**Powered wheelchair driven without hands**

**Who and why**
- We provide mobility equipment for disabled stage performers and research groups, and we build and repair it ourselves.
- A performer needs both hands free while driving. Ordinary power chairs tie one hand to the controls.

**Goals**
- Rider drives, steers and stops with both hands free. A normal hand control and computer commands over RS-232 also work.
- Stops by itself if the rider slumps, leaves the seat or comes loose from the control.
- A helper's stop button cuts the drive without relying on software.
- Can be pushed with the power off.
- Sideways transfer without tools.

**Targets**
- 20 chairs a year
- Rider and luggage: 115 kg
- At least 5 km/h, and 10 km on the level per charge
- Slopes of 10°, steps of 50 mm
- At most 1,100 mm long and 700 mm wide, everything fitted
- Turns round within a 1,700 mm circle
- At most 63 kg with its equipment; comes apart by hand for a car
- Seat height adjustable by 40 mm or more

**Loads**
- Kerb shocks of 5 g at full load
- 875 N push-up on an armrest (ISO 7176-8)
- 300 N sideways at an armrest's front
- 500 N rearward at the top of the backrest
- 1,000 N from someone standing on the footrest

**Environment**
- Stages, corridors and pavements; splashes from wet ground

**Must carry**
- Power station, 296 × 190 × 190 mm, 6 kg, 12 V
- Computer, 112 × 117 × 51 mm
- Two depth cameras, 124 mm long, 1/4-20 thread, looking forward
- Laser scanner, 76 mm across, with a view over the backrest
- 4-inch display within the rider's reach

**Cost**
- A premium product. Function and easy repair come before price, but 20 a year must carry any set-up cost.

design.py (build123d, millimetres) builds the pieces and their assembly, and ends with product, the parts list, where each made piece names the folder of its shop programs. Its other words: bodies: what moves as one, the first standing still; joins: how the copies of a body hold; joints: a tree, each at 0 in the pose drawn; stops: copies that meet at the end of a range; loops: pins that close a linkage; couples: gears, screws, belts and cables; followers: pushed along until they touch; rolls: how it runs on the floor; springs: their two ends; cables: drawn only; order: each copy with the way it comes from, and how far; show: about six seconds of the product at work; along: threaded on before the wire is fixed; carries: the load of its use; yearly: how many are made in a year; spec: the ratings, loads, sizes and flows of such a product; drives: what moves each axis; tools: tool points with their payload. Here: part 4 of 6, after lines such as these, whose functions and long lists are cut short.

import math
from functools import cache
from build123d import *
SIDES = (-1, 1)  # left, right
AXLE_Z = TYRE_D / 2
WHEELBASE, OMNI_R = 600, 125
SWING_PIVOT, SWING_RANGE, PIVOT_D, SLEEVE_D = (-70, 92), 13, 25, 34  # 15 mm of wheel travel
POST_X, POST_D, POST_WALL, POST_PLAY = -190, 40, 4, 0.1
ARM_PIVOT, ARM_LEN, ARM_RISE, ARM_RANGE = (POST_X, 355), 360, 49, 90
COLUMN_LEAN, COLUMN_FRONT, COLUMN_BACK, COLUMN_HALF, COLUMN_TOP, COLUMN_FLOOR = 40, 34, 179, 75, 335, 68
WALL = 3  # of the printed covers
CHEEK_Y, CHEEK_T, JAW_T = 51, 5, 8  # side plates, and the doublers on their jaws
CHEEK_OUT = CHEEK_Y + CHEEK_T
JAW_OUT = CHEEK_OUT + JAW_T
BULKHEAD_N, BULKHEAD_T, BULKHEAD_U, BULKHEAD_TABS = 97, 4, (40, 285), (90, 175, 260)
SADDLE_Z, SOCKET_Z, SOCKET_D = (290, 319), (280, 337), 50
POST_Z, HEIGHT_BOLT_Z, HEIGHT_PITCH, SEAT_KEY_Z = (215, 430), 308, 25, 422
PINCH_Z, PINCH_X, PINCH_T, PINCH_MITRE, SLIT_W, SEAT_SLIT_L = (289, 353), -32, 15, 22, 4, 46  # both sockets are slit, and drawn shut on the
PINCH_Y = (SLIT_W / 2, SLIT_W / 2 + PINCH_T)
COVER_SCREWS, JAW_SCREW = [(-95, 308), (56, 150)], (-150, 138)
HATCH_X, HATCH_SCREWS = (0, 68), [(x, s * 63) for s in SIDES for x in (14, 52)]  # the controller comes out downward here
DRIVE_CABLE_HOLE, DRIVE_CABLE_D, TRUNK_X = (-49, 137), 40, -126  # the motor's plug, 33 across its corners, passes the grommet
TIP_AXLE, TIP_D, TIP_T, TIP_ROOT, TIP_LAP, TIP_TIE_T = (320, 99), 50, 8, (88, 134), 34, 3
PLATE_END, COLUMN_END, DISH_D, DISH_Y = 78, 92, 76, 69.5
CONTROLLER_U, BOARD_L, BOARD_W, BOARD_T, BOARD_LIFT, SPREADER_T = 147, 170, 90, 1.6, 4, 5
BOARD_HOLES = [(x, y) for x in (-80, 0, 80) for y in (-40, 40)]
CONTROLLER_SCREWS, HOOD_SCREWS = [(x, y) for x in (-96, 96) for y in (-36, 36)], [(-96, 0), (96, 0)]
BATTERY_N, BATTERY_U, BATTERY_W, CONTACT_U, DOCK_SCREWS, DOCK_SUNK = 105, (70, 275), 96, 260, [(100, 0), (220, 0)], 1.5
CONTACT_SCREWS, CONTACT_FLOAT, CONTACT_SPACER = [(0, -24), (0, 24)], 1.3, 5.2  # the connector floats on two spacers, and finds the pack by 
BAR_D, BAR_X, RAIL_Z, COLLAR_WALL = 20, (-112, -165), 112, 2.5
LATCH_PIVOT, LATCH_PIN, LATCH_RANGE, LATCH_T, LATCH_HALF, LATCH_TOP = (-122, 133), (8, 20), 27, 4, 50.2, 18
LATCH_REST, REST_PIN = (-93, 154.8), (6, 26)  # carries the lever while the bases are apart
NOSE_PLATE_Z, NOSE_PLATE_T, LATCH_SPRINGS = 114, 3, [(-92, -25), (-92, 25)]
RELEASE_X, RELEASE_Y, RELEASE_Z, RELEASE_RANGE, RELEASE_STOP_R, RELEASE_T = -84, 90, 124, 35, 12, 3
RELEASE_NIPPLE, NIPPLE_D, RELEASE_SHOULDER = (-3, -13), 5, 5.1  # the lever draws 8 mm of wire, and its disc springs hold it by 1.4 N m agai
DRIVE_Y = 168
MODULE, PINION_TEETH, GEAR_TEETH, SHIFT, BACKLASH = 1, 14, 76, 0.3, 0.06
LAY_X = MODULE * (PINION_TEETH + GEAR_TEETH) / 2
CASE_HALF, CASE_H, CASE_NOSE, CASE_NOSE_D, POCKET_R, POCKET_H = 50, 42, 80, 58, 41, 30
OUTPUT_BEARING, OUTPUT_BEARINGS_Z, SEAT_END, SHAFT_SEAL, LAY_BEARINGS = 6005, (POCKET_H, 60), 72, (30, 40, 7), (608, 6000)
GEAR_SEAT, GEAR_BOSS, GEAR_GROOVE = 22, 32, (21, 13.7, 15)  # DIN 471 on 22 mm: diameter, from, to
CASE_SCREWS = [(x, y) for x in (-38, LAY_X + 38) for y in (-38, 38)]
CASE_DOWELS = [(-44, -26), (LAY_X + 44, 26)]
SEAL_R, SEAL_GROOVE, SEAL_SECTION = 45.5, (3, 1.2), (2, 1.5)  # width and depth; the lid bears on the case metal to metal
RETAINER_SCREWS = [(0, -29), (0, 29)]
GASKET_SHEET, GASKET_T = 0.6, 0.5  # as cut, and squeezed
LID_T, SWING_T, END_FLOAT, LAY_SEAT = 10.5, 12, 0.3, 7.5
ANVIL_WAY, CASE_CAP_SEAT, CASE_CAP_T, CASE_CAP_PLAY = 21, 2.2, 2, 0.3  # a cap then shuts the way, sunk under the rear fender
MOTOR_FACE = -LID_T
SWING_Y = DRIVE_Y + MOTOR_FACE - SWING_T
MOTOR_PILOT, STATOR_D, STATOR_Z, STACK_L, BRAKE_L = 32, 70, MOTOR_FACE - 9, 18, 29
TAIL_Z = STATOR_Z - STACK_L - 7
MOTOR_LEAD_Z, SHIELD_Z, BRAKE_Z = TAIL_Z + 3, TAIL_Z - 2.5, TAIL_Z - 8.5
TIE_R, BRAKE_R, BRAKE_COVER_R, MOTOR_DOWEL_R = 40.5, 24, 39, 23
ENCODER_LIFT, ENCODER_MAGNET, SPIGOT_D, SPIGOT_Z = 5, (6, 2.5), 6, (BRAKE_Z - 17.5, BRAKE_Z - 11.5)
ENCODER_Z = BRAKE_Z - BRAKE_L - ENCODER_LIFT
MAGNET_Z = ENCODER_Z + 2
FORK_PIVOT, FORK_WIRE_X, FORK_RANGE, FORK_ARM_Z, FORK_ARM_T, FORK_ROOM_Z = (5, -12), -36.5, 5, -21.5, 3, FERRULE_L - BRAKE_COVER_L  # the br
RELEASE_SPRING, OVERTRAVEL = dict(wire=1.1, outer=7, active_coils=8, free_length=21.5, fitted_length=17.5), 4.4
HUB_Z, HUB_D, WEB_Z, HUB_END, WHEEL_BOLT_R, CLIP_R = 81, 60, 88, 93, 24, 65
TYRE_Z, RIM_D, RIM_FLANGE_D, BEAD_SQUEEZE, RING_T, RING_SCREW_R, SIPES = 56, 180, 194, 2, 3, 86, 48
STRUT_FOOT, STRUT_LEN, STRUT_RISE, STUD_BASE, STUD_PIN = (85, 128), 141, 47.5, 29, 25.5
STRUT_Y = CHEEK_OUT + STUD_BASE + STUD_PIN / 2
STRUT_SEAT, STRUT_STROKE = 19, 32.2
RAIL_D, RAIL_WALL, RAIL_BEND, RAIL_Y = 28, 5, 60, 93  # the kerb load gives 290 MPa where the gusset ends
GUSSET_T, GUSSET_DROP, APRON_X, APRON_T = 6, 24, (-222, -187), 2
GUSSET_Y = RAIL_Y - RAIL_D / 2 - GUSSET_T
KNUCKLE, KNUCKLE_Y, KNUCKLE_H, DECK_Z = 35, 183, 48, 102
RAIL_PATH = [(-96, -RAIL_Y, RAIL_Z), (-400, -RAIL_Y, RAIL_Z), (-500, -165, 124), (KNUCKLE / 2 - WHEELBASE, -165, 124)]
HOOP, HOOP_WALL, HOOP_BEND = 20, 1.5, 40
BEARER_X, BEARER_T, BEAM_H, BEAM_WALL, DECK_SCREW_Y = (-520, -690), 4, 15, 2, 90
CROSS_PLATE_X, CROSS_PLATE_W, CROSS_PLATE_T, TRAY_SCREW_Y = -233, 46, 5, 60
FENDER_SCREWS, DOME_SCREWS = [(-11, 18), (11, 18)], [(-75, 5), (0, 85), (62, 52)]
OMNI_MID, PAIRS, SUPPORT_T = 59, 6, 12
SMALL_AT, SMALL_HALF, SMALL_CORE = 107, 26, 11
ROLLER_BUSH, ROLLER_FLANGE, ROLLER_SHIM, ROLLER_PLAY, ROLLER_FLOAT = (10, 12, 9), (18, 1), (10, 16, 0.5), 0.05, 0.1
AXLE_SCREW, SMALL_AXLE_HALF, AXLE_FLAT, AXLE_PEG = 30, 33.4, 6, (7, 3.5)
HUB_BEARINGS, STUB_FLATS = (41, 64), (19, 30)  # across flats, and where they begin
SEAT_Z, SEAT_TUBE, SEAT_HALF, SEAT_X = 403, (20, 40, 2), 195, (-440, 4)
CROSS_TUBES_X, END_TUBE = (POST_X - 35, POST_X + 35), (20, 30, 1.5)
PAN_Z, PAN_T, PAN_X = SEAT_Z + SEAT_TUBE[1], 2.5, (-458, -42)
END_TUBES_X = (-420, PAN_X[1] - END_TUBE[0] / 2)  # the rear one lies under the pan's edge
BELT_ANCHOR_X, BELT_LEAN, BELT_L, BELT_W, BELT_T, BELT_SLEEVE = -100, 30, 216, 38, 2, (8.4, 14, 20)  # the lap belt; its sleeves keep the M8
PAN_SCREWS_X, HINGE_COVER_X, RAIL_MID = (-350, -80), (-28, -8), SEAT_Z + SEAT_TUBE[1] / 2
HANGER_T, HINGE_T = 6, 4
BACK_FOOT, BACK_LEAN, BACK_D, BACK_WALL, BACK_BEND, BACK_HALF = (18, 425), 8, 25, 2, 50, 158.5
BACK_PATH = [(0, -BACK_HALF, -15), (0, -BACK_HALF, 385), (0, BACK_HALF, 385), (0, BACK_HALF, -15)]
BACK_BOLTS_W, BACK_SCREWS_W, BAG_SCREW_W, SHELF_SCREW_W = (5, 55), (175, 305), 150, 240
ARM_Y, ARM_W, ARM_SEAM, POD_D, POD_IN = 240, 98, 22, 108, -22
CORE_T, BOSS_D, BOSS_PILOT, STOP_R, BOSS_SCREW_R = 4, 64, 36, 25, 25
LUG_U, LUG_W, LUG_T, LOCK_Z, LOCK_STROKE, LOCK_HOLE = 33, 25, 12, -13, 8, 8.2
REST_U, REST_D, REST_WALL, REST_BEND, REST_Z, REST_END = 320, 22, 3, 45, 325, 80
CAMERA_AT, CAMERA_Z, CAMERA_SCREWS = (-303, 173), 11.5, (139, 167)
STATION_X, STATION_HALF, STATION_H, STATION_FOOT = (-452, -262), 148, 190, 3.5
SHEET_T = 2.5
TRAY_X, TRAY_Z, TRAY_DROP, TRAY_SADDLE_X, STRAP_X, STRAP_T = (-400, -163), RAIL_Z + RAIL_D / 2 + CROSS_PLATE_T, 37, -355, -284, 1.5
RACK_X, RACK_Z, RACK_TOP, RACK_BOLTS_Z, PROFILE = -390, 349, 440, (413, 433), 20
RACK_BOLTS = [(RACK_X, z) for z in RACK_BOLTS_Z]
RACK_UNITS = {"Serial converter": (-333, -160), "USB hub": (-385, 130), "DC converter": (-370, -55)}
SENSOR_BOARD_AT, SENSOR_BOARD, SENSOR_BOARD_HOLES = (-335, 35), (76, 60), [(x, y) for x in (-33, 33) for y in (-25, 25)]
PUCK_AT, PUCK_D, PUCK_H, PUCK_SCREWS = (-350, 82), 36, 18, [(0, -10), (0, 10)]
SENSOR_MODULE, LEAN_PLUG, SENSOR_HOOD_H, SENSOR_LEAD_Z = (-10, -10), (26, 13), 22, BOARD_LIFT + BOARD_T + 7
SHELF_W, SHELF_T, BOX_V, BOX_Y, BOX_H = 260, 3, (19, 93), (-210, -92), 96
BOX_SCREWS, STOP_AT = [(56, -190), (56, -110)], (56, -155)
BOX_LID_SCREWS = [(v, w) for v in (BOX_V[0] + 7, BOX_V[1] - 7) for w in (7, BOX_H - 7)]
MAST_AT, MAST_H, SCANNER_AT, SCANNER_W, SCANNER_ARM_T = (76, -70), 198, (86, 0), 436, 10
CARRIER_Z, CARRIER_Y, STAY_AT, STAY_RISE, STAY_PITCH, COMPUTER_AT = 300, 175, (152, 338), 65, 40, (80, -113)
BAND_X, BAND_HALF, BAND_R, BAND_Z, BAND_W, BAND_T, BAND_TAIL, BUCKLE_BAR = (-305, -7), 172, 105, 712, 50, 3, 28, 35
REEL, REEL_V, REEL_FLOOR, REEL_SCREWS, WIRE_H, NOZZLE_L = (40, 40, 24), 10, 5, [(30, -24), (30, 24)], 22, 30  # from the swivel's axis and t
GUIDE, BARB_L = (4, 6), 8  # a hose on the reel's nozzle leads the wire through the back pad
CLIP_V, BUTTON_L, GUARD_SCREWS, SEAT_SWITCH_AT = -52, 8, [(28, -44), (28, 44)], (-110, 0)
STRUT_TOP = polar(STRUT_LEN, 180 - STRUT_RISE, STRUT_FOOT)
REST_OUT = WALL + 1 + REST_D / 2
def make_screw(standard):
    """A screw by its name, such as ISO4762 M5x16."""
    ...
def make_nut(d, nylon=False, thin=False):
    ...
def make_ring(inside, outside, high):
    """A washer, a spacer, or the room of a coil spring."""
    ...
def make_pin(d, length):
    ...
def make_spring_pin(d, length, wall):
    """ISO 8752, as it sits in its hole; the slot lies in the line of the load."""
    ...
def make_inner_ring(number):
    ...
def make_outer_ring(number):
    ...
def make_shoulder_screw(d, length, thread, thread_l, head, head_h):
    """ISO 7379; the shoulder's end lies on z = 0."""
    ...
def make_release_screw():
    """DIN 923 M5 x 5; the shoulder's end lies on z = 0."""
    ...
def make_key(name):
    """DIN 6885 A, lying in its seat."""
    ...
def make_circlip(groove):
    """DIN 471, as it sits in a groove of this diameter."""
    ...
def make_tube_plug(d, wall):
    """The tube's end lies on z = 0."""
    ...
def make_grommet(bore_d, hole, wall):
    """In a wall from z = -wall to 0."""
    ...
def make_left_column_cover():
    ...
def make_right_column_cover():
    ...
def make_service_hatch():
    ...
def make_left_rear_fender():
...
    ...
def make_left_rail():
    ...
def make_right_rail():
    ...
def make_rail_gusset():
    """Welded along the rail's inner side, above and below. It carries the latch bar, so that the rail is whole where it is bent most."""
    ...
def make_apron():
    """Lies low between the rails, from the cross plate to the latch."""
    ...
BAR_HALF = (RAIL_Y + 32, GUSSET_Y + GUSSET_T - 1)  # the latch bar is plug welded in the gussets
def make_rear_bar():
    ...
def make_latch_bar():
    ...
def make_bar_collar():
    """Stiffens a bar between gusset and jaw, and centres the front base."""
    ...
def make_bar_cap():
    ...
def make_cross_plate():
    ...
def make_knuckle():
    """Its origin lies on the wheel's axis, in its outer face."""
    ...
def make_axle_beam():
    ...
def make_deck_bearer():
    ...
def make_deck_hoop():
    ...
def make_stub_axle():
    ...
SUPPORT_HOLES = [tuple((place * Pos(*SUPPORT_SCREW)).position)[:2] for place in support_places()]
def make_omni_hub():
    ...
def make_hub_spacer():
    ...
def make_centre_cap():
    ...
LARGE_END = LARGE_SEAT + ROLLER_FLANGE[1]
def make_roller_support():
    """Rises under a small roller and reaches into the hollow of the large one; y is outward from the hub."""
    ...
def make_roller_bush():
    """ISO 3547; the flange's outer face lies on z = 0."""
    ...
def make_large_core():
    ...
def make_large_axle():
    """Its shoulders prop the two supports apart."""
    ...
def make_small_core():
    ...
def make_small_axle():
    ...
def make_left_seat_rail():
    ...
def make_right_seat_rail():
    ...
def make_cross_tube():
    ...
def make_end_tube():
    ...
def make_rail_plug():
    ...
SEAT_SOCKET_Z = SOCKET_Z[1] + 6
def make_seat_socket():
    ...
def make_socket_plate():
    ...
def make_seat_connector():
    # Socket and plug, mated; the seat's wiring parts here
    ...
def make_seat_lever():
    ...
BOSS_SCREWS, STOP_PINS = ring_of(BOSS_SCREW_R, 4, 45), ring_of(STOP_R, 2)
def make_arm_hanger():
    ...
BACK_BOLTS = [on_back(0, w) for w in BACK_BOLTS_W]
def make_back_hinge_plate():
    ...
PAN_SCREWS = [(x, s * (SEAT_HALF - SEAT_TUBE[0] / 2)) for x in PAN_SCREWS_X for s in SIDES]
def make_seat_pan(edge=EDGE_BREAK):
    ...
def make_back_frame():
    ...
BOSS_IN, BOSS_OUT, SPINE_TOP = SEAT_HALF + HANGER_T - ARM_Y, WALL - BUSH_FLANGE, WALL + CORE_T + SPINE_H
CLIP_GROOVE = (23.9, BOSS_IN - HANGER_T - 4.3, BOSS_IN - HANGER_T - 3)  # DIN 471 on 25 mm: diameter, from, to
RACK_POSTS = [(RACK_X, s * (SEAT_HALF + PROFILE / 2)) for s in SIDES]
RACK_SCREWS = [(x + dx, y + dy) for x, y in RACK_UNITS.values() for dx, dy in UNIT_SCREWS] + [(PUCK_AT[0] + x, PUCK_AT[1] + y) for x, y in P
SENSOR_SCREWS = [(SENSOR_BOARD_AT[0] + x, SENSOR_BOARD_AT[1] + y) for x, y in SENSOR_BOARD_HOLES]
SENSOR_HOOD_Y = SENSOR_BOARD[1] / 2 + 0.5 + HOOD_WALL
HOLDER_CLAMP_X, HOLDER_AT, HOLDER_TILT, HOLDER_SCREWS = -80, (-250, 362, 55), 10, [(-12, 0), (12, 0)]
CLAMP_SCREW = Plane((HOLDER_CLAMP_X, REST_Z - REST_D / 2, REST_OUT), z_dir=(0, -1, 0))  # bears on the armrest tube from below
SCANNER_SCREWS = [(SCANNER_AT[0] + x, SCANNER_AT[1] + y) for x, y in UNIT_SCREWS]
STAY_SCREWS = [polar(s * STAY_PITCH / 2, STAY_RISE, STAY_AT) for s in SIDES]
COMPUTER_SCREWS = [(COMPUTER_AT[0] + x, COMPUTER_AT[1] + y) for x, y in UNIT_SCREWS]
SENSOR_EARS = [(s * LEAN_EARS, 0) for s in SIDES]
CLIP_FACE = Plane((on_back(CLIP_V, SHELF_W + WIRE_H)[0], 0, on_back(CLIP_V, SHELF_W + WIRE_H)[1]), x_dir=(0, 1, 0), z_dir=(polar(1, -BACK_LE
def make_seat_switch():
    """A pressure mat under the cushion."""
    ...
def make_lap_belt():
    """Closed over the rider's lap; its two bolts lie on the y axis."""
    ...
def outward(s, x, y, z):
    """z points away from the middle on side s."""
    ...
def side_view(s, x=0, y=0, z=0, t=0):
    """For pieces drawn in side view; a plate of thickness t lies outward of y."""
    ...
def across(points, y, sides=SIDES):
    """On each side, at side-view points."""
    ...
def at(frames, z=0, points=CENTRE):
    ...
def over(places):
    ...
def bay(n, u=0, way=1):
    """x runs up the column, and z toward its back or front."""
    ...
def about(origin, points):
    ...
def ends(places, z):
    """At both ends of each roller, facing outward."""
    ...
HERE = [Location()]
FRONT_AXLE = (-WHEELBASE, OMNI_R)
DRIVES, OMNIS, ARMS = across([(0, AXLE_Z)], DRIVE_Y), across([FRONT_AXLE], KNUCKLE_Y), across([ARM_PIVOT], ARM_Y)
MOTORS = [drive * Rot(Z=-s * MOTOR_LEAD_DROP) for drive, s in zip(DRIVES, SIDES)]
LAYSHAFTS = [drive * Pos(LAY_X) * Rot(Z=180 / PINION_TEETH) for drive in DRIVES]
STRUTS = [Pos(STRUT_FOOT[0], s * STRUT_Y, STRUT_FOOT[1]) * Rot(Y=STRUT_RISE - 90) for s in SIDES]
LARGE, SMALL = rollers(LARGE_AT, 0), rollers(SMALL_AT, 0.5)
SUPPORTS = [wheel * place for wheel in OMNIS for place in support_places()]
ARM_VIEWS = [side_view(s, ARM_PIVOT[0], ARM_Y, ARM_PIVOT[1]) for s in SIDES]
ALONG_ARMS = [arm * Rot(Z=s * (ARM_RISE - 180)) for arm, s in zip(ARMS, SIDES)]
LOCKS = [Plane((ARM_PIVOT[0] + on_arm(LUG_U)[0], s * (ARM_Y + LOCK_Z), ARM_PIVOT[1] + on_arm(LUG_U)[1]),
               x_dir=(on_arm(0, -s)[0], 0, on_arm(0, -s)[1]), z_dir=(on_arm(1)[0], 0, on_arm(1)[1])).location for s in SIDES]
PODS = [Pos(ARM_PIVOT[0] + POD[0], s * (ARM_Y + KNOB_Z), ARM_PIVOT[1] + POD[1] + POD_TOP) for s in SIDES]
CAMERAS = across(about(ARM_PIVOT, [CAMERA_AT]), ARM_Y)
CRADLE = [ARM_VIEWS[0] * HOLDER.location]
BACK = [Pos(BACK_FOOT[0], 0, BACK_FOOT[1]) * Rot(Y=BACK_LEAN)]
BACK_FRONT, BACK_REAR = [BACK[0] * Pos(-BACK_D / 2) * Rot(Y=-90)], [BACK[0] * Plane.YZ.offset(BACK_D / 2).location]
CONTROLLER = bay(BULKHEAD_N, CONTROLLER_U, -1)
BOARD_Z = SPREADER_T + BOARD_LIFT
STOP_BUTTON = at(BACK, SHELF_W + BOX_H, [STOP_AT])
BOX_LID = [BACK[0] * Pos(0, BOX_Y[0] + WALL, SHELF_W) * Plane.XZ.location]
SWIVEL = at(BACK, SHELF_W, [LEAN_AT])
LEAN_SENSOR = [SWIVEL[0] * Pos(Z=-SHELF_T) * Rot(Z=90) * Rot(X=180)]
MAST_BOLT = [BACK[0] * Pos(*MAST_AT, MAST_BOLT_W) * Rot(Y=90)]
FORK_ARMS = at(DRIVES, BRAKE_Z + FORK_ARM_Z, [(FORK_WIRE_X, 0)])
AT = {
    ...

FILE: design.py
    "Latch lever": [Pos(LATCH_PIVOT[0], 0, LATCH_PIVOT[1])],
    "Latch rest": across([LATCH_REST], JAW_OUT - REST_PIN[1]),
    "Latch pin": across([LATCH_PIVOT], JAW_OUT - LATCH_PIN[1]),
    "Latch spring": at(HERE, NOSE_PLATE_Z + NOSE_PLATE_T, LATCH_SPRINGS),
    "Spring peg": at(HERE, NOSE_PLATE_Z + NOSE_PLATE_T, LATCH_SPRINGS),
    "Height bolt": across([(POST_X, HEIGHT_BOLT_Z)], CHEEK_OUT, [-1]),
    "Height nut": across([(POST_X, HEIGHT_BOLT_Z)], CHEEK_OUT, [1]),
    "Seat post": [Pos(POST_X, 0, POST_Z[0])],
    "Tip bracket": [side_view(s, y=CHEEK_OUT, t=TIP_T) for s in SIDES],
    "Tip tie": [Plane.YZ.offset(COLUMN_END).location],
    "Tip roller": across([TIP_AXLE], CHEEK_OUT + TIP_T + 0.2),
    "Tip axle": across([TIP_AXLE], CHEEK_OUT + TIP_T),
    "Tip nut": over(across([TIP_AXLE], CHEEK_OUT)),
    "Left column cover": [side_view(-1)],
    "Right column cover": [side_view(1)],
    "Column cover screw": across(COVER_SCREWS, CHEEK_OUT + 5) + across([JAW_SCREW], JAW_OUT + 5),
    "Service hatch": [Pos(Z=COLUMN_FLOOR)],
    "Hatch screw": over(at(HERE, COLUMN_FLOOR - SHEET_T, HATCH_SCREWS)),
    "Plate grommet": across([DRIVE_CABLE_HOLE], CHEEK_OUT),
    "Trunk grommet": [Pos(TRUNK_X, 0, COLUMN_TOP)] + at(BACK, SHELF_W, [STOP_AT]),
    "Battery dock": bay(BULKHEAD_N + BULKHEAD_T),
    "Dock screw": at(bay(BATTERY_N), -DOCK_SUNK, DOCK_SCREWS),
    "Battery": bay(BATTERY_N),
    "Battery connector": bay(BULKHEAD_N, CONTACT_U),
    "Connector spacer": at(bay(BULKHEAD_N, CONTACT_U, -1), 0, CONTACT_SCREWS),
    "Connector washer": at(bay(BULKHEAD_N, CONTACT_U, -1), CONTACT_SPACER, CONTACT_SCREWS),
    "Connector screw": at(bay(BULKHEAD_N, CONTACT_U, -1), CONTACT_SPACER + 1, CONTACT_SCREWS),
    "Heat spreader": CONTROLLER,
    "Thermal pad": at(CONTROLLER, SPREADER_T),
    "Controller board": at(CONTROLLER, BOARD_Z),
    "Board spacer": at(CONTROLLER, SPREADER_T, BOARD_HOLES) + at(HERE, RACK_Z, SENSOR_SCREWS),
    "Board screw": at(CONTROLLER, BOARD_Z + BOARD_T, BOARD_HOLES),
    "Controller gasket": at(CONTROLLER, SPREADER_T),
    "Controller cover": at(CONTROLLER, SPREADER_T + GASKET_T),
    "Plug seal": at(CONTROLLER, BOARD_Z + BOARD_T),
    "Hood screw": at(CONTROLLER, SPREADER_T + 4, HOOD_SCREWS),
    "Controller screw": at(CONTROLLER, SPREADER_T + 4, CONTROLLER_SCREWS),
    "Gear case": DRIVES,
    "Case cap": at(DRIVES, CASE_H - CASE_CAP_SEAT, LAY),
    "Case gasket": at(DRIVES, SEAL_GROOVE[1]),
    "Gear lid": DRIVES,

    "Case dowel": at(DRIVES, -6, CASE_DOWELS),
    "Motor dowel": at(DRIVES, MOTOR_FACE - 2.5, [(-MOTOR_DOWEL_R, 0)]),
    "Drive bolt": over(at(DRIVES, MOTOR_FACE - SWING_T, CASE_SCREWS)),
    "Bearing retainer": over(at(DRIVES, POCKET_H)),
    "Retainer screw": over(at(DRIVES, POCKET_H - 3, RETAINER_SCREWS)),
    "Output shaft": DRIVES,
    "Output gear": DRIVES,
    "Output bearing inner": [drive * Pos(Z=z) for drive in DRIVES for z in OUTPUT_BEARINGS_Z],
    "Output bearing outer": [drive * Pos(Z=z) for drive in DRIVES for z in OUTPUT_BEARINGS_Z],
    "Output spacer": DRIVES,
    "Shaft seal": at(DRIVES, CASE_NOSE - 7.5),
    "Gear key": DRIVES,
    "Gear circlip": over(at(DRIVES, GEAR_GROOVE[2])),
    "Brake key": DRIVES,
    "Layshaft": LAYSHAFTS,
    "First gear": [drive * Pos(LAY_X) * Rot(Z=180 / GEAR_TEETH) for drive in DRIVES],
    "Layshaft bearing inner": at(LAYSHAFTS, -LAY_SEAT),
    "Layshaft bearing outer": at(LAYSHAFTS, -LAY_SEAT),
    "Case bearing inner": at(LAYSHAFTS, POCKET_H),
    "Case bearing outer": at(LAYSHAFTS, POCKET_H),
    "Motor housing": MOTORS,
    "Lead sleeve": [motor * Pos(-38, 0, MOTOR_LEAD_Z) * Rot(Y=-90) for motor in MOTORS],
    "Thermistor bush": at(DRIVES, BRAKE_Z, [THERMISTOR_WAY]),
    "End shield": DRIVES,
    "Motor shaft": DRIVES,
    "Rotor hub": DRIVES,
    "Tie bolt": over(at(DRIVES, BRAKE_Z, MOTOR_BOLTS)),
    "Stator": at(DRIVES, STATOR_Z),
    "Rotor": at(DRIVES, STATOR_Z),
    "Pinion bearing inner": at(DRIVES, -12),
    "Pinion bearing outer": at(DRIVES, -12),
    "Tail bearing inner": at(DRIVES, TAIL_Z - 7),
    "Tail bearing outer": at(DRIVES, TAIL_Z - 7),
    "Brake body": at(DRIVES, BRAKE_Z),
    "Brake armature": at(DRIVES, BRAKE_Z),
    "Brake fork": at(DRIVES, BRAKE_Z),
    "Wire end": at(FORK_ARMS, -FORK_ARM_T),
    "Release spring": FORK_ARMS,
    "Wire end washer": at(FORK_ARMS, RELEASE_SPRING["fitted_length"]),
    "Wire end nut": at(FORK_ARMS, RELEASE_SPRING["fitted_length"] + 0.5),
    "Brake disc": at(DRIVES, BRAKE_Z),
    "Encoder": at(DRIVES, ENCODER_Z),
    "Encoder spacer": at(DRIVES, ENCODER_Z, BRAKE_SCREWS),
    "Encoder magnet": at(DRIVES, MAGNET_Z),
    "Magnet holder": DRIVES,
    "Brake screw": over(at(DRIVES, ENCODER_Z - BOARD_T, BRAKE_SCREWS)),
    "Brake cover": at(DRIVES, BRAKE_Z),
    "Brake gasket": at(DRIVES, BRAKE_Z),
    "Brake grommet": [drive * Pos(Z=BRAKE_Z) * BRAKE_PORT.location for drive in DRIVES],
    "Brake cover screw": over(at(DRIVES, BRAKE_Z - 4, BRAKE_COVER_SCREWS)),
    "Rim": DRIVES,
    "Rim ring": at(DRIVES, RIM_Z),
    "Ring screw": over(at(DRIVES, RIM_Z - RING_T, RING_SCREWS)),
    "Tyre": DRIVES,
    "Wheel bolt": at(DRIVES, WEB_Z + 5, WHEEL_BOLTS),
    "Shaft washer": across([SWING_PIVOT], PIVOT_HALF),
    "Shaft screw": across([SWING_PIVOT], PIVOT_HALF + 1.5),
    "Rear wheel cover": DRIVES,
    "Left rear fender": [side_view(-1, 0, DRIVE_Y, AXLE_Z)],
    "Right rear fender": [side_view(1, 0, DRIVE_Y, AXLE_Z)],
    "Fender washer": across(about((0, AXLE_Z), CASE_SCREWS[1::2]), DRIVE_Y + CASE_H + WALL),
    "Rear fender screw": across(about((0, AXLE_Z), CASE_SCREWS[1::2]), DRIVE_Y + CASE_H + WALL + 1.6),
    "Swing plate": [side_view(s, 0, SWING_Y, AXLE_Z, SWING_T) for s in SIDES],
    "Swing sleeve": across([SWING_PIVOT], JAW_OUT + BUSH_FLANGE),
    "Swing stud": over(across([STRUT_FOOT], SWING_Y)),
    "Swing bush": [place for sleeve in across([SWING_PIVOT], JAW_OUT) for place in (sleeve * Rot(X=180), sleeve * Pos(Z=SLEEVE_L + 2 * BUSH_FLANGE))],
    "Strut barrel": STRUTS,
    "Strut head": at(STRUTS, STRUT_LEN),
    "Strut bush": across([STRUT_TOP], STRUT_Y - 10),
    "Bump stop": at(STRUTS, STRUT_LEN - HEAD_L - BUMP_L),
    "Road spring": [strut * Pos(Z=STRUT_SEAT) * Rot(Z=180 * k) for k, strut in enumerate(STRUTS)],
    "Strut rod": over(at(STRUTS, STRUT_LEN - HEAD_L)),
    "Strut washer": across([STRUT_TOP], STRUT_Y + STUD_PIN / 2) + over(across([STRUT_FOOT], STRUT_Y - STUD_PIN / 2)),
    "Strut screw": across([STRUT_TOP], STRUT_Y + STUD_PIN / 2 + 1.6) + over(across([STRUT_FOOT], STRUT_Y - STUD_PIN / 2 - 1.6)),
    "Left rail": [Location()],
    "Right rail": [Location()],
    "Rail gusset": [side_view(s, y=GUSSET_Y, t=GUSSET_T) for s in SIDES],
    "Apron": [Pos(Z=RAIL_Z - BAR_D / 2)],
    "Rear bar": [side_view(-1, BAR_X[0], 0, RAIL_Z)],
    "Latch bar": [side_view(-1, BAR_X[1], 0, RAIL_Z)],
    "Bar collar": across([(x, RAIL_Z) for x in BAR_X], 0),
    "Frame plug": [Pos(RAIL_PATH[0][0], s * RAIL_Y, RAIL_Z) * Rot(Y=90) for s in SIDES],
    "Bar cap": across([(BAR_X[0], RAIL_Z)], BAR_HALF[0]),
    "Cross plate": [Pos(CROSS_PLATE_X, 0, TRAY_Z - CROSS_PLATE_T)],
    "Knuckle": [Pos(-WHEELBASE, s * KNUCKLE_Y, OMNI_R) * Rot(Z=90 + 90 * s) * Plane.XZ.location for s in SIDES],
    "Axle beam": [Pos(-WHEELBASE, 0, DECK_Z - BEAM_H / 2)],
    "Deck bearer": [Pos(x, 0, DECK_Z) for x in BEARER_X],
    "Deck hoop": [Pos(Z=DECK_Z + HOOP / 2)],
    "Foot deck": [Pos(-WHEELBASE, 0, DECK_Z)],
    "Deck screw": over(at(HERE, DECK_Z - BEARER_T, [(x, s * DECK_SCREW_Y) for x in BEARER_X for s in SIDES])),
    "Left front fender": [side_view(-1, -WHEELBASE, KNUCKLE_Y, OMNI_R)],
    "Right front fender": [side_view(1, -WHEELBASE, KNUCKLE_Y, OMNI_R)],
    "Left dome": [side_view(-1, -WHEELBASE, KNUCKLE_Y, OMNI_R)],
    "Right dome": [side_view(1, -WHEELBASE, KNUCKLE_Y, OMNI_R)],
    "Front fender screw": across(about(FRONT_AXLE, FENDER_SCREWS), KNUCKLE_Y + WALL),
    "Dome screw": across(about(FRONT_AXLE, DOME_SCREWS), KNUCKLE_Y + WALL),
    "Stub axle": OMNIS,
    "Omni hub": OMNIS,
    "Hub bearing inner": [wheel * Pos(Z=z) for wheel in OMNIS for z in HUB_BEARINGS],
    "Hub bearing outer": [wheel * Pos(Z=z) for wheel in OMNIS for z in HUB_BEARINGS],
    "Hub spacer": at(OMNIS, HUB_BEARINGS[0] + 9),
    "Hub washer": at(OMNIS, HUB_BEARINGS[1] + 9),
    "Hub nut": at(OMNIS, HUB_BEARINGS[1] + 11),
    "Omni cover": OMNIS,
    "Centre cap": at(OMNIS, 92),
    "Roller support": SUPPORTS,
    "Support screw": at(OMNIS, OMNI_MID + SUPPORT_T / 2, SUPPORT_HOLES),
    "Large core": LARGE,
    "Large tread": LARGE,
    "Large axle": LARGE,
    "Large bush": ends(LARGE, LARGE_END),
    "Large shim": ends(LARGE, LARGE_END + ROLLER_FLOAT),
    "Small core": SMALL,
    "Small tread": SMALL,
    "Small axle": SMALL,
    "Small bush": ends(SMALL, SMALL_HALF),
    "Small shim": ends(SMALL, SMALL_HALF + ROLLER_FLOAT),
    "Axle screw": [roller * Pos(0, AXLE_FLAT / 2, s * AXLE_SCREW) * Rot(X=-90) for roller in SMALL for s in SIDES],
    "Left seat rail": [Pos(0, -(SEAT_HALF - SEAT_TUBE[0] / 2), RAIL_MID)],
    "Right seat rail": [Pos(0, SEAT_HALF - SEAT_TUBE[0] / 2, RAIL_MID)],
    "Cross tube": [Pos(x, 0, RAIL_MID) for x in CROSS_TUBES_X],
    "End tube": [Pos(x, 0, PAN_Z - END_TUBE[1] / 2) for x in END_TUBES_X],
    "Rail plug": [Pos(x, s * (SEAT_HALF - SEAT_TUBE[0] / 2), RAIL_MID) * Rot(Z=180 * k) for s in SIDES for k, x in enumerate(SEAT_X)],
    "Seat socket": [Pos(POST_X, 0, SEAT_SOCKET_Z)],
    "Seat pin": [outward(1, POST_X, -SOCKET_D / 2, SEAT_KEY_Z)],
    "Socket plate": [Pos(POST_X, 0, SEAT_Z)],
    "Seat lever": [outward(1, POST_X + PINCH_X, PINCH_Y[1], PINCH_Z[1]) * Rot(Z=180)],
    "Seat connector": [Pos(TRUNK_X, 0, SEAT_Z - HINGE_T)],
    "Seat connector nut": [Pos(TRUNK_X, 0, SEAT_Z)],
    "Arm hanger": [side_view(s, ARM_PIVOT[0], SEAT_HALF, ARM_PIVOT[1], HANGER_T) for s in SIDES],
    "Back hinge plate": [side_view(s, y=CARRIER_Y - HINGE_T, t=HINGE_T) for s in SIDES],
    "Seat pan": [Pos(Z=PAN_Z)],
    "Pan screw": at(HERE, PAN_Z + PAN_T, PAN_SCREWS),
    "Seat switch": at(HERE, PAN_Z + PAN_T, [SEAT_SWITCH_AT]),
    "Lap belt": [Pos(BELT_ANCHOR_X, 0, RAIL_MID) * Rot(Y=-BELT_LEAN)],
    "Belt sleeve": over(across([(BELT_ANCHOR_X, RAIL_MID)], SEAT_HALF - SEAT_TUBE[2])),
    "Belt bolt": across([(BELT_ANCHOR_X, RAIL_MID)], SEAT_HALF + BELT_T),
    "Belt nut": over(across([(BELT_ANCHOR_X, RAIL_MID)], SEAT_HALF - SEAT_TUBE[2] - BELT_SLEEVE[2])),
    "Cushion": [Pos(Z=PAN_Z + PAN_T)],
    "Back frame": BACK,
    "Back bolt": across(BACK_BOLTS, CARRIER_Y + SHEET_T),
    "Back nut": over(across(BACK_BOLTS, BACK_HALF - BACK_D / 2)),
    "Back plug": over(at(BACK, BACK_PATH[0][2], [(0, s * BACK_HALF) for s in SIDES])),
    "Back plate": at(BACK_FRONT, 2),
    "Back plate screw": at(BACK_FRONT, 2, [(w, s * BACK_HALF) for w in BACK_SCREWS_W for s in SIDES]),
    "Back pad": at(BACK_FRONT, 2),
    "Left hinge cover": [side_view(-1, y=SEAT_HALF)],
    "Right hinge cover": [side_view(1, y=SEAT_HALF)],
    "Hinge cover screw": across([(x, RAIL_MID) for x in HINGE_COVER_X], SEAT_HALF + 5),
    "Arm boss": ARMS,
    "Arm bush": [place for arm in ARMS for place in (arm * Pos(Z=WALL), arm * Pos(Z=BOSS_IN - HANGER_T) * Rot(X=180))],
    "Boss screw": over(at(ARMS, BOSS_IN - HANGER_T, BOSS_SCREWS)),
    "Arm stop": at(ARMS, BOSS_OUT - 14.7, STOP_PINS),
    "Arm core": [side_view(s, ARM_PIVOT[0], ARM_Y + WALL, ARM_PIVOT[1], CORE_T) for s in SIDES],
    "Arm spine": at(ALONG_ARMS, WALL + CORE_T),
    "Arm spindle": [arm * Rot(Z=180) for arm in ALONG_ARMS],
    "Lock lug": LOCKS,
    "Lock nut": at(LOCKS, LUG_T),
    "Lock body": LOCKS,
    "Lock pin": LOCKS,
    "Arm wave washer": over(at(ARMS, BOSS_IN - HANGER_T)),
    "Arm washer": over(at(ARMS, BOSS_IN - HANGER_T - 1)),
    "Arm circlip": over(at(ARMS, CLIP_GROOVE[2])),
    "Armrest plug": [Pos(ARM_PIVOT[0] + REST_END, s * (ARM_Y + REST_OUT), ARM_PIVOT[1] + REST_Z) * Rot(Y=90) for s in SIDES],
    "Armrest tube": [side_view(s, ARM_PIVOT[0], ARM_Y + REST_OUT, ARM_PIVOT[1]) for s in SIDES],
    "Arm pad": [Pos(ARM_PIVOT[0], s * (ARM_Y + REST_OUT), ARM_PIVOT[1] + REST_Z) for s in SIDES],
    "Left arm shell": [ARM_VIEWS[0]],
    "Right arm shell": [ARM_VIEWS[1]],
    "Left arm panel": [ARM_VIEWS[0]],
    "Right arm panel": [ARM_VIEWS[1]],
    "Panel screw": over(across(about(ARM_PIVOT, PANEL_SCREWS), ARM_Y)),
    "Keypad": PODS[:1],
    "Joystick base": PODS[1:],
    "Joystick stick": PODS[1:],
    "Joystick knob": PODS[1:],
    "Control screw": at(PODS, 2, CONTROL_SCREWS),
    "Station tray": [Pos(Z=TRAY_Z)],
    "Tray screw": at(HERE, TRAY_Z + SHEET_T, [(CROSS_PLATE_X, s * TRAY_SCREW_Y) for s in SIDES]),
    "Tray saddle": [Pos(TRAY_SADDLE_X, 0, RAIL_Z)],
    "Power station": [Pos(Z=TRAY_Z + SHEET_T)],
    "Station vent": across([(0, TRAY_Z + SHEET_T + sum(STATION_PANEL[2:]) / 2)], STATION_HALF),
    "Station strap": [Pos(STRAP_X, 0, TRAY_Z)],
    "Strap screw": across([(STRAP_X, TRAY_Z - 20)], STATION_HALF + STRAP_T + 1),
    "Strap washer": across([(STRAP_X, TRAY_Z - 20)], STATION_HALF + STRAP_T),
    "Rack post": at(HERE, RACK_Z, RACK_POSTS),
    "Rack bolt": across(RACK_BOLTS, SEAT_HALF + PROFILE),
    "Rack nut": over(across(RACK_BOLTS, SEAT_HALF - SEAT_TUBE[2] - 20)),
    "Rack sleeve": over(across(RACK_BOLTS, SEAT_HALF - SEAT_TUBE[2])),
    "Rack shelf": [Pos(Z=RACK_Z)],
    "Profile screw": over(at(HERE, RACK_Z - SHEET_T, RACK_POSTS) + at(BACK, SHELF_W - SHELF_T, [MAST_AT])),
    "Serial converter": [Pos(*RACK_UNITS["Serial converter"], RACK_Z)],
    "USB hub": [Pos(*RACK_UNITS["USB hub"], RACK_Z)],
    "DC converter": [Pos(*RACK_UNITS["DC converter"], RACK_Z)],
    "Motion sensor": [Pos(*PUCK_AT, RACK_Z - SHEET_T)],
    "Unit screw": over(at(HERE, RACK_Z - SHEET_T, RACK_SCREWS[:6])) + at(HERE, RACK_Z, RACK_SCREWS[6:]) + over(at(HERE, CARRIER_Z, COMPUTER_SCREWS)),
    "Sensor board": [Pos(*SENSOR_BOARD_AT, RACK_Z + BOARD_LIFT)],
    "Sensor gasket": [Pos(*SENSOR_BOARD_AT, RACK_Z)],
    "Sensor hood": [Pos(*SENSOR_BOARD_AT, RACK_Z)],
    "Sensor grommet": at(HERE, RACK_Z + SENSOR_HOOD_H, [(SENSOR_BOARD_AT[0] + LEAN_PLUG[0], SENSOR_BOARD_AT[1] + k * LEAN_PLUG[1]) for k in (-1, 0, 1)])
                      + [outward(1, SENSOR_BOARD_AT[0] + SENSOR_MODULE[0], SENSOR_BOARD_AT[1] + SENSOR_HOOD_Y, RACK_Z + SENSOR_LEAD_Z)],
    "Sensor board screw": at(HERE, RACK_Z + SENSOR_HOOD_H, SENSOR_SCREWS),
    "Sensor board nut": over(at(HERE, RACK_Z - SHEET_T, SENSOR_SCREWS)),
    "Camera bracket": CAMERAS,
    "Camera spacer": CAMERAS,
    "Bracket screw": over(at(CAMERAS, -8, [(x, 0) for x in CAMERA_SCREWS])),
    "Depth camera": at(CAMERAS, CAMERA_Z),
    "Camera window": at(CAMERAS, CAMERA_Z),
    "Camera screw": over(at(CAMERAS, -8)),
    "Articulated arm": ARM_VIEWS[:1],
    "Clamp screw": at([ARM_VIEWS[0] * CLAMP_SCREW.location], 16),
    "Display cradle": CRADLE,
    "Cradle screw": at(CRADLE, 6, HOLDER_SCREWS),
    "Display": at(CRADLE, 6),
    "Back shelf": at(BACK, SHELF_W),
    "Shelf screw": at(BACK_REAR, SHELF_T, [(s * BACK_HALF, SHELF_SCREW_W) for s in SIDES]),
    "Stop box": at(BACK, SHELF_W),
    "Stop box screw": over(at(BACK, SHELF_W - SHELF_T, BOX_SCREWS)),
    "Stop box lid": BOX_LID,
    "Lid screw": at(BOX_LID, WALL, BOX_LID_SCREWS),
    "Stop button body": STOP_BUTTON,
    "Stop button head": STOP_BUTTON,
    "Stop button nut": at(STOP_BUTTON, -WALL - 6),
    "Mast": at(BACK, SHELF_W, [MAST_AT]),
    "Mast cap": at(BACK, SHELF_W + MAST_H, [MAST_AT]),
    "Scanner bracket": at(BACK, SCANNER_W),
    "Mast bolt": at(MAST_BOLT, 14),
    "Mast nut": over(at(MAST_BOLT, -14)),
    "Scanner": at(BACK, SCANNER_W, [SCANNER_AT]),
    "Scanner screw": over(at(BACK, SCANNER_W - SCANNER_ARM_T, SCANNER_SCREWS)),
    "Carrier": HERE,
    "Carrier stay": [side_view(s, STAY_AT[0], CARRIER_Y + SHEET_T, STAY_AT[1], 10) * Rot(Z=STAY_RISE) for s in SIDES],
    "Stay screw": over(across(STAY_SCREWS, CARRIER_Y)),
    "Computer": [Pos(*COMPUTER_AT, CARRIER_Z + SHEET_T)],
    "Bag": BACK,
    "Bag screw": at(BACK_REAR, 2, [(s * BACK_HALF, BAG_SCREW_W) for s in SIDES]),
    "Lean guard": at(BACK, SHELF_W),
    "Guard screw": over(at(BACK, SHELF_W - SHELF_T, GUARD_SCREWS)),
    "Lean sensor": LEAN_SENSOR,
    "Lean shaft": LEAN_SENSOR,
    "Lean sensor screw": at(LEAN_SENSOR, 3, SENSOR_EARS),
    "Gimbal link": SWIVEL,
    "Lean reel": SWIVEL,
    "Wire guide": [SWIVEL[0] * Pos(BARB_L - NOZZLE_L, 0, WIRE_H) * Rot(Y=-90)],
    "Wire button": [CLIP_FACE.location],
    "Reel screw": at(SWIVEL, REEL_FLOOR + 10, REEL_SCREWS),
    "Band clip": HERE,
    "Clip magnet": at([CLIP_FACE.location], -3),
    "Chest band": [Pos(Z=BAND_Z)],
    "Buckle": [Plane((BAND_X[0] - BAND_T, 0, BAND_Z), x_dir=(0, -1, 0), z_dir=(-1, 0, 0)).location],
}

if __name__ == "__main__":
    assembly = Compound(children=[
        *[place * make_side_plate() for place in AT["Side plate"]],  # Side plate
        *[place * make_jaw_doubler() for place in AT["Jaw doubler"]],  # Jaw doubler
        *[place * make_bulkhead() for place in AT["Bulkhead"]],  # Bulkhead
        *[place * make_socket_saddle() for place in AT["Socket saddle"]],  # Socket saddle
        *[place * make_post_socket() for place in AT["Post socket"]],  # Post socket
        *[place * make_plain_lug() for place in AT["Plain lug"]],  # Plain lug
        *[place * make_tapped_lug() for place in AT["Tapped lug"]],  # Tapped lug
        *[place * make_screw("ISO4762 M8x30") for place in AT["Pinch bolt"]],  # Pinch bolt
        *[place * make_pivot_shaft() for place in AT["Pivot shaft"]],  # Pivot shaft
        *[place * make_spring_stud() for place in AT["Spring stud"]],  # Spring stud
        *[place * make_nose_plate() for place in AT["Nose plate"]],  # Nose plate
        *[place * make_release_tab() for place in AT["Release tab"]],  # Release tab
        *[place * make_release_lever() for place in AT["Release lever"]],  # Release lever
        *[place * make_release_grip() for place in AT["Release grip"]],  # Release grip
        *[place * make_ring(7.2, 14, RELEASE_SHOULDER - RELEASE_T) for place in AT["Release washer"]],  # Release washer
        *[place * make_release_screw() for place in AT["Release screw"]],  # Release screw
        *[place * make_release_nipple() for place in AT["Release nipple"]],  # Release nipple
        *[place * make_set_screw(3, 5) for place in AT["Nipple screw"]],  # Nipple screw
        *[place * make_sheath_bush() for place in AT["Sheath bush"]],  # Sheath bush
        *[place * make_pin(4, 8) for place in AT["Release stop"]],  # Release stop
        *[place * make_latch_lever() for place in AT["Latch lever"]],  # Latch lever
        *[place * make_pin(*REST_PIN) for place in AT["Latch rest"]],  # Latch rest
        *[place * make_pin(*LATCH_PIN) for place in AT["Latch pin"]],  # Latch pin
        *[place * make_latch_spring() for place in AT["Latch spring"]],  # Latch spring
        *[place * make_screw("ISO4762 M4x6") for place in AT["Spring peg"]],  # Spring peg
        *[place * make_screw("ISO4762 M8x120") for place in AT["Height bolt"]],  # Height bolt
        *[place * make_nut(8) for place in AT["Height nut"]],  # Height nut
        *[place * make_seat_post() for place in AT["Seat post"]],  # Seat post
        *[place * make_tip_bracket() for place in AT["Tip bracket"]],  # Tip bracket
        *[place * make_tip_tie() for place in AT["Tip tie"]],  # Tip tie
        *[place * make_tip_roller() for place in AT["Tip roller"]],  # Tip roller
        *[place * make_shoulder_screw(10, 20, 8, 13, 16, 7) for place in AT["Tip axle"]],  # Tip axle
        *[place * make_nut(8, thin=True) for place in AT["Tip nut"]],  # Tip nut
        *[place * make_left_column_cover() for place in AT["Left column cover"]],  # Left column cover
        *[place * make_right_column_cover() for place in AT["Right column cover"]],  # Right column cover
        *[place * make_screw("ISO7380 M5x10") for place in AT["Column cover screw"]],  # Column cover screw
        *[place * make_service_hatch() for place in AT["Service hatch"]],  # Service hatch
        *[place * make_screw("TAPPING 3.5x13") for place in AT["Hatch screw"]],  # Hatch screw
        *[place * make_grommet(DRIVE_CABLE_D - 4, DRIVE_CABLE_D, CHEEK_T) for place in AT["Plate grommet"]],  # Plate grommet
        *[place * make_grommet(6.4, 10, WALL) for place in AT["Trunk grommet"]],  # Trunk grommet
        *[place * make_battery_dock() for place in AT["Battery dock"]],  # Battery dock
        *[place * make_screw("ISO10642 M4x6") for place in AT["Dock screw"]],  # Dock screw
        *[place * make_battery() for place in AT["Battery"]],  # Battery
        *[place * make_battery_connector() for place in AT["Battery connector"]],  # Battery connector
        *[place * make_ring(4.2, 6, CONTACT_SPACER) for place in AT["Connector spacer"]],  # Connector spacer
        *[place * make_ring(4.3, 12, 1) for place in AT["Connector washer"]],  # Connector washer
        *[place * make_screw("ISO7380 M4x10") for place in AT["Connector screw"]],  # Connector screw
        *[place * make_heat_spreader() for place in AT["Heat spreader"]],  # Heat spreader
        *[place * make_thermal_pad() for place in AT["Thermal pad"]],  # Thermal pad
        *[place * make_controller_board() for place in AT["Controller board"]],  # Controller board
        *[place * make_ring(3.2, 6, BOARD_LIFT) for place in AT["Board spacer"]],  # Board spacer
        *[place * make_screw("ISO7380 M3x10") for place in AT["Board screw"]],  # Board screw
        *[place * make_controller_gasket() for place in AT["Controller gasket"]],  # Controller gasket
        *[place * make_controller_cover() for place in AT["Controller cover"]],  # Controller cover
        *[place * make_plug_seal() for place in AT["Plug seal"]],  # Plug seal
        *[place * make_screw("ISO7380 M3x8") for place in AT["Hood screw"]],  # Hood screw
        *[place * make_screw("ISO7380 M4x14") for place in AT["Controller screw"]],  # Controller screw
        *[place * make_gear_case() for place in AT["Gear case"]],  # Gear case
        *[place * make_case_cap() for place in AT["Case cap"]],  # Case cap
        *[place * make_case_gasket() for place in AT["Case gasket"]],  # Case gasket
        *[place * make_gear_lid() for place in AT["Gear lid"]],  # Gear lid
        *[place * make_pin(4, 12) for place in AT["Case dowel"]],  # Case dowel
        *[place * make_pin(3, 8) for place in AT["Motor dowel"]],  # Motor dowel
        *[place * make_screw("ISO4762 M6x35") for place in AT["Drive bolt"]],  # Drive bolt
        *[place * make_bearing_retainer() for place in AT["Bearing retainer"]],  # Bearing retainer
        *[place * make_screw("ISO10642 M3x8") for place in AT["Retainer screw"]],  # Retainer screw
        *[place * make_output_shaft() for place in AT["Output shaft"]],  # Output shaft
        *[place * make_output_gear() for place in AT["Output gear"]],  # Output gear
        *[place * make_inner_ring(OUTPUT_BEARING) for place in AT["Output bearing inner"]],  # Output bearing inner
        *[place * make_outer_ring(OUTPUT_BEARING) for place in AT["Output bearing outer"]],  # Output bearing outer
        *[place * make_output_spacer() for place in AT["Output spacer"]],  # Output spacer
        *[place * make_shaft_seal() for place in AT["Shaft seal"]],  # Shaft seal
        *[place * make_key("Gear key") for place in AT["Gear key"]],  # Gear key
        *[place * make_circlip(GEAR_GROOVE[0]) for place in AT["Gear circlip"]],  # Gear circlip
        *[place * make_key("Brake key") for place in AT["Brake key"]],  # Brake key
        *[place * make_layshaft() for place in AT["Layshaft"]],  # Layshaft
        *[place * make_first_gear() for place in AT["First gear"]],  # First gear
        *[place * make_inner_ring(LAY_BEARINGS[0]) for place in AT["Layshaft bearing inner"]],  # Layshaft bearing inner
        *[place * make_outer_ring(LAY_BEARINGS[0]) for place in AT["Layshaft bearing outer"]],  # Layshaft bearing outer
        *[place * make_inner_ring(LAY_BEARINGS[1]) for place in AT["Case bearing inner"]],  # Case bearing inner
        *[place * make_outer_ring(LAY_BEARINGS[1]) for place in AT["Case bearing outer"]],  # Case bearing outer

        *[place * make_motor_housing() for place in AT["Motor housing"]],  # Motor housing
        *[place * make_lead_sleeve() for place in AT["Lead sleeve"]],  # Lead sleeve
        *[place * make_ring(1.8, 4.2, 8.5) for place in AT["Thermistor bush"]],  # Thermistor bush
        *[place * make_end_shield() for place in AT["End shield"]],  # End shield
        *[place * make_motor_shaft() for place in AT["Motor shaft"]],  # Motor shaft
        *[place * make_rotor_hub() for place in AT["Rotor hub"]],  # Rotor hub
        *[place * make_screw("ISO4762 M4x50") for place in AT["Tie bolt"]],  # Tie bolt
        *[place * make_stator() for place in AT["Stator"]],  # Stator
        *[place * make_rotor() for place in AT["Rotor"]],  # Rotor
        *[place * make_inner_ring(6000) for place in AT["Pinion bearing inner"]],  # Pinion bearing inner
        *[place * make_outer_ring(6000) for place in AT["Pinion bearing outer"]],  # Pinion bearing outer
        *[place * make_inner_ring(608) for place in AT["Tail bearing inner"]],  # Tail bearing inner
        *[place * make_outer_ring(608) for place in AT["Tail bearing outer"]],  # Tail bearing outer
        *[place * make_brake_body() for place in AT["Brake body"]],  # Brake body
        *[place * make_brake_armature() for place in AT["Brake armature"]],  # Brake armature
        *[place * make_brake_fork() for place in AT["Brake fork"]],  # Brake fork
        *[place * make_wire_end() for place in AT["Wire end"]],  # Wire end
        *[place * make_release_spring() for place in AT["Release spring"]],  # Release spring
        *[place * make_ring(3.2, 7, 0.5) for place in AT["Wire end washer"]],  # Wire end washer
        *[place * make_nut(3) for place in AT["Wire end nut"]],  # Wire end nut
        *[place * make_brake_disc() for place in AT["Brake disc"]],  # Brake disc
        *[place * make_encoder() for place in AT["Encoder"]],  # Encoder
        *[place * make_ring(3.2, 6, ENCODER_LIFT) for place in AT["Encoder spacer"]],  # Encoder spacer
        *[place * make_magnet(*ENCODER_MAGNET) for place in AT["Encoder magnet"]],  # Encoder magnet
        *[place * make_magnet_holder() for place in AT["Magnet holder"]],  # Magnet holder
        *[place * make_screw("ISO4762 M3x40") for place in AT["Brake screw"]],  # Brake screw
        *[place * make_brake_cover() for place in AT["Brake cover"]],  # Brake cover
        *[place * make_brake_gasket() for place in AT["Brake gasket"]],  # Brake gasket
        *[place * make_grommet(6, 9, WALL) for place in AT["Brake grommet"]],  # Brake grommet
        *[place * make_screw("ISO7380 M3x8") for place in AT["Brake cover screw"]],  # Brake cover screw
        *[place * make_rim() for place in AT["Rim"]],  # Rim
        *[place * make_rim_ring() for place in AT["Rim ring"]],  # Rim ring
        *[place * make_screw("ISO7380 M4x12") for place in AT["Ring screw"]],  # Ring screw
        *[place * make_tyre() for place in AT["Tyre"]],  # Tyre
        *[place * make_screw("ISO4762 M6x12") for place in AT["Wheel bolt"]],  # Wheel bolt
        *[place * make_ring(8.4, 30, 1.5) for place in AT["Shaft washer"]],  # Shaft washer
        *[place * make_screw("ISO7380 M8x16") for place in AT["Shaft screw"]],  # Shaft screw
        *[place * make_rear_wheel_cover() for place in AT["Rear wheel cover"]],  # Rear wheel cover
        *[place * make_left_rear_fender() for place in AT["Left rear fender"]],  # Left rear fender
        *[place * make_right_rear_fender() for place in AT["Right rear fender"]],  # Right rear fender
        *[place * make_ring(6.4, 18, 1.6) for place in AT["Fender washer"]],  # Fender washer
        *[place * make_screw("ISO7380 M6x16") for place in AT["Rear fender screw"]],  # Rear fender screw
        *[place * make_swing_plate() for place in AT["Swing plate"]],  # Swing plate
        *[place * make_swing_sleeve() for place in AT["Swing sleeve"]],  # Swing sleeve
        *[place * make_swing_stud() for place in AT["Swing stud"]],  # Swing stud
        *[place * make_flanged_bush() for place in AT["Swing bush"]],  # Swing bush
        *[place * make_strut_barrel() for place in AT["Strut barrel"]],  # Strut barrel
        *[place * make_strut_head() for place in AT["Strut head"]],  # Strut head
        *[place * make_ring(12, EYE_SEAT, 20) for place in AT["Strut bush"]],  # Strut bush
        *[place * make_bump_stop() for place in AT["Bump stop"]],  # Bump stop
        *[place * make_road_spring() for place in AT["Road spring"]],  # Road spring
        *[place * make_strut_rod() for place in AT["Strut rod"]],  # Strut rod
        *[place * make_ring(6.4, 18, 1.6) for place in AT["Strut washer"]],  # Strut washer
        *[place * make_screw("ISO7380 M6x12") for place in AT["Strut screw"]],  # Strut screw
        *[place * make_left_rail() for place in AT["Left rail"]],  # Left rail
        *[place * make_right_rail() for place in AT["Right rail"]],  # Right rail
        *[place * make_rail_gusset() for place in AT["Rail gusset"]],  # Rail gusset
        *[place * make_apron() for place in AT["Apron"]],  # Apron
        *[place * make_rear_bar() for place in AT["Rear bar"]],  # Rear bar
        *[place * make_latch_bar() for place in AT["Latch bar"]],  # Latch bar
        *[place * make_bar_collar() for place in AT["Bar collar"]],  # Bar collar
        *[place * make_tube_plug(RAIL_D, RAIL_WALL) for place in AT["Frame plug"]],  # Frame plug
        *[place * make_bar_cap() for place in AT["Bar cap"]],  # Bar cap
        *[place * make_cross_plate() for place in AT["Cross plate"]],  # Cross plate
        *[place * make_knuckle() for place in AT["Knuckle"]],  # Knuckle
        *[place * make_axle_beam() for place in AT["Axle beam"]],  # Axle beam
        *[place * make_deck_bearer() for place in AT["Deck bearer"]],  # Deck bearer
        *[place * make_deck_hoop() for place in AT["Deck hoop"]],  # Deck hoop
        *[place * make_foot_deck() for place in AT["Foot deck"]],  # Foot deck
        *[place * make_screw("TAPPING 4.2x16") for place in AT["Deck screw"]],  # Deck screw
        *[place * make_left_front_fender() for place in AT["Left front fender"]],  # Left front fender
        *[place * make_right_front_fender() for place in AT["Right front fender"]],  # Right front fender
        *[place * make_left_dome() for place in AT["Left dome"]],  # Left dome
        *[place * make_right_dome() for place in AT["Right dome"]],  # Right dome
        *[place * make_screw("ISO7380 M5x12") for place in AT["Front fender screw"]],  # Front fender screw
        *[place * make_screw("TAPPING 3.5x13") for place in AT["Dome screw"]],  # Dome screw
        *[place * make_stub_axle() for place in AT["Stub axle"]],  # Stub axle
        *[place * make_omni_hub() for place in AT["Omni hub"]],  # Omni hub
        *[place * make_inner_ring(6002) for place in AT["Hub bearing inner"]],  # Hub bearing inner
        *[place * make_outer_ring(6002) for place in AT["Hub bearing outer"]],  # Hub bearing outer
        *[place * make_hub_spacer() for place in AT["Hub spacer"]],  # Hub spacer
        *[place * make_ring(10.5, 20, 2) for place in AT["Hub washer"]],  # Hub washer
        *[place * make_nut(10, nylon=True) for place in AT["Hub nut"]],  # Hub nut
        *[place * make_omni_cover() for place in AT["Omni cover"]],  # Omni cover
        *[place * make_centre_cap() for place in AT["Centre cap"]],  # Centre cap
        *[place * make_roller_support() for place in AT["Roller support"]],  # Roller support
        *[place * make_screw("ISO4762 M5x20") for place in AT["Support screw"]],  # Support screw
        *[place * make_large_core() for place in AT["Large core"]],  # Large core
        *[place * make_large_tread() for place in AT["Large tread"]],  # Large tread
        *[place * make_large_axle() for place in AT["Large axle"]],  # Large axle
        *[place * make_roller_bush() for place in AT["Large bush"]],  # Large bush
        *[place * make_ring(*ROLLER_SHIM) for place in AT["Large shim"]],  # Large shim
        *[place * make_small_core() for place in AT["Small core"]],  # Small core
        *[place * make_small_tread() for place in AT["Small tread"]],  # Small tread
        *[place * make_small_axle() for place in AT["Small axle"]],  # Small axle
        *[place * make_roller_bush() for place in AT["Small bush"]],  # Small bush
        *[place * make_ring(*ROLLER_SHIM) for place in AT["Small shim"]],  # Small shim
        *[place * make_screw("ISO4762 M3x10") for place in AT["Axle screw"]],  # Axle screw
        *[place * make_left_seat_rail() for place in AT["Left seat rail"]],  # Left seat rail
        *[place * make_right_seat_rail() for place in AT["Right seat rail"]],  # Right seat rail
        *[place * make_cross_tube() for place in AT["Cross tube"]],  # Cross tube
        *[place * make_end_tube() for place in AT["End tube"]],  # End tube
        *[place * make_rail_plug() for place in AT["Rail plug"]],  # Rail plug
        *[place * make_seat_socket() for place in AT["Seat socket"]],  # Seat socket
        *[place * make_spring_pin(8, SOCKET_D, 1.5) for place in AT["Seat pin"]],  # Seat pin
        *[place * make_socket_plate() for place in AT["Socket plate"]],  # Socket plate
        *[place * make_seat_lever() for place in AT["Seat lever"]],  # Seat lever
        *[place * make_seat_connector() for place in AT["Seat connector"]],  # Seat connector
        *[place * make_ring(20, 27, 5) for place in AT["Seat connector nut"]],  # Seat connector nut
        *[place * make_arm_hanger() for place in AT["Arm hanger"]],  # Arm hanger
        *[place * make_back_hinge_plate() for place in AT["Back hinge plate"]],  # Back hinge plate
        *[place * make_seat_pan() for place in AT["Seat pan"]],  # Seat pan
        *[place * make_screw("TAPPING 4.2x9.5") for place in AT["Pan screw"]],  # Pan screw
        *[place * make_seat_switch() for place in AT["Seat switch"]],  # Seat switch
        *[place * make_lap_belt() for place in AT["Lap belt"]],  # Lap belt
        *[place * make_ring(*BELT_SLEEVE) for place in AT["Belt sleeve"]],  # Belt sleeve
        *[place * make_screw("ISO4762 M8x35") for place in AT["Belt bolt"]],  # Belt bolt
        *[place * make_nut(8, nylon=True) for place in AT["Belt nut"]],  # Belt nut
        *[place * make_cushion() for place in AT["Cushion"]],  # Cushion
        *[place * make_back_frame() for place in AT["Back frame"]],  # Back frame
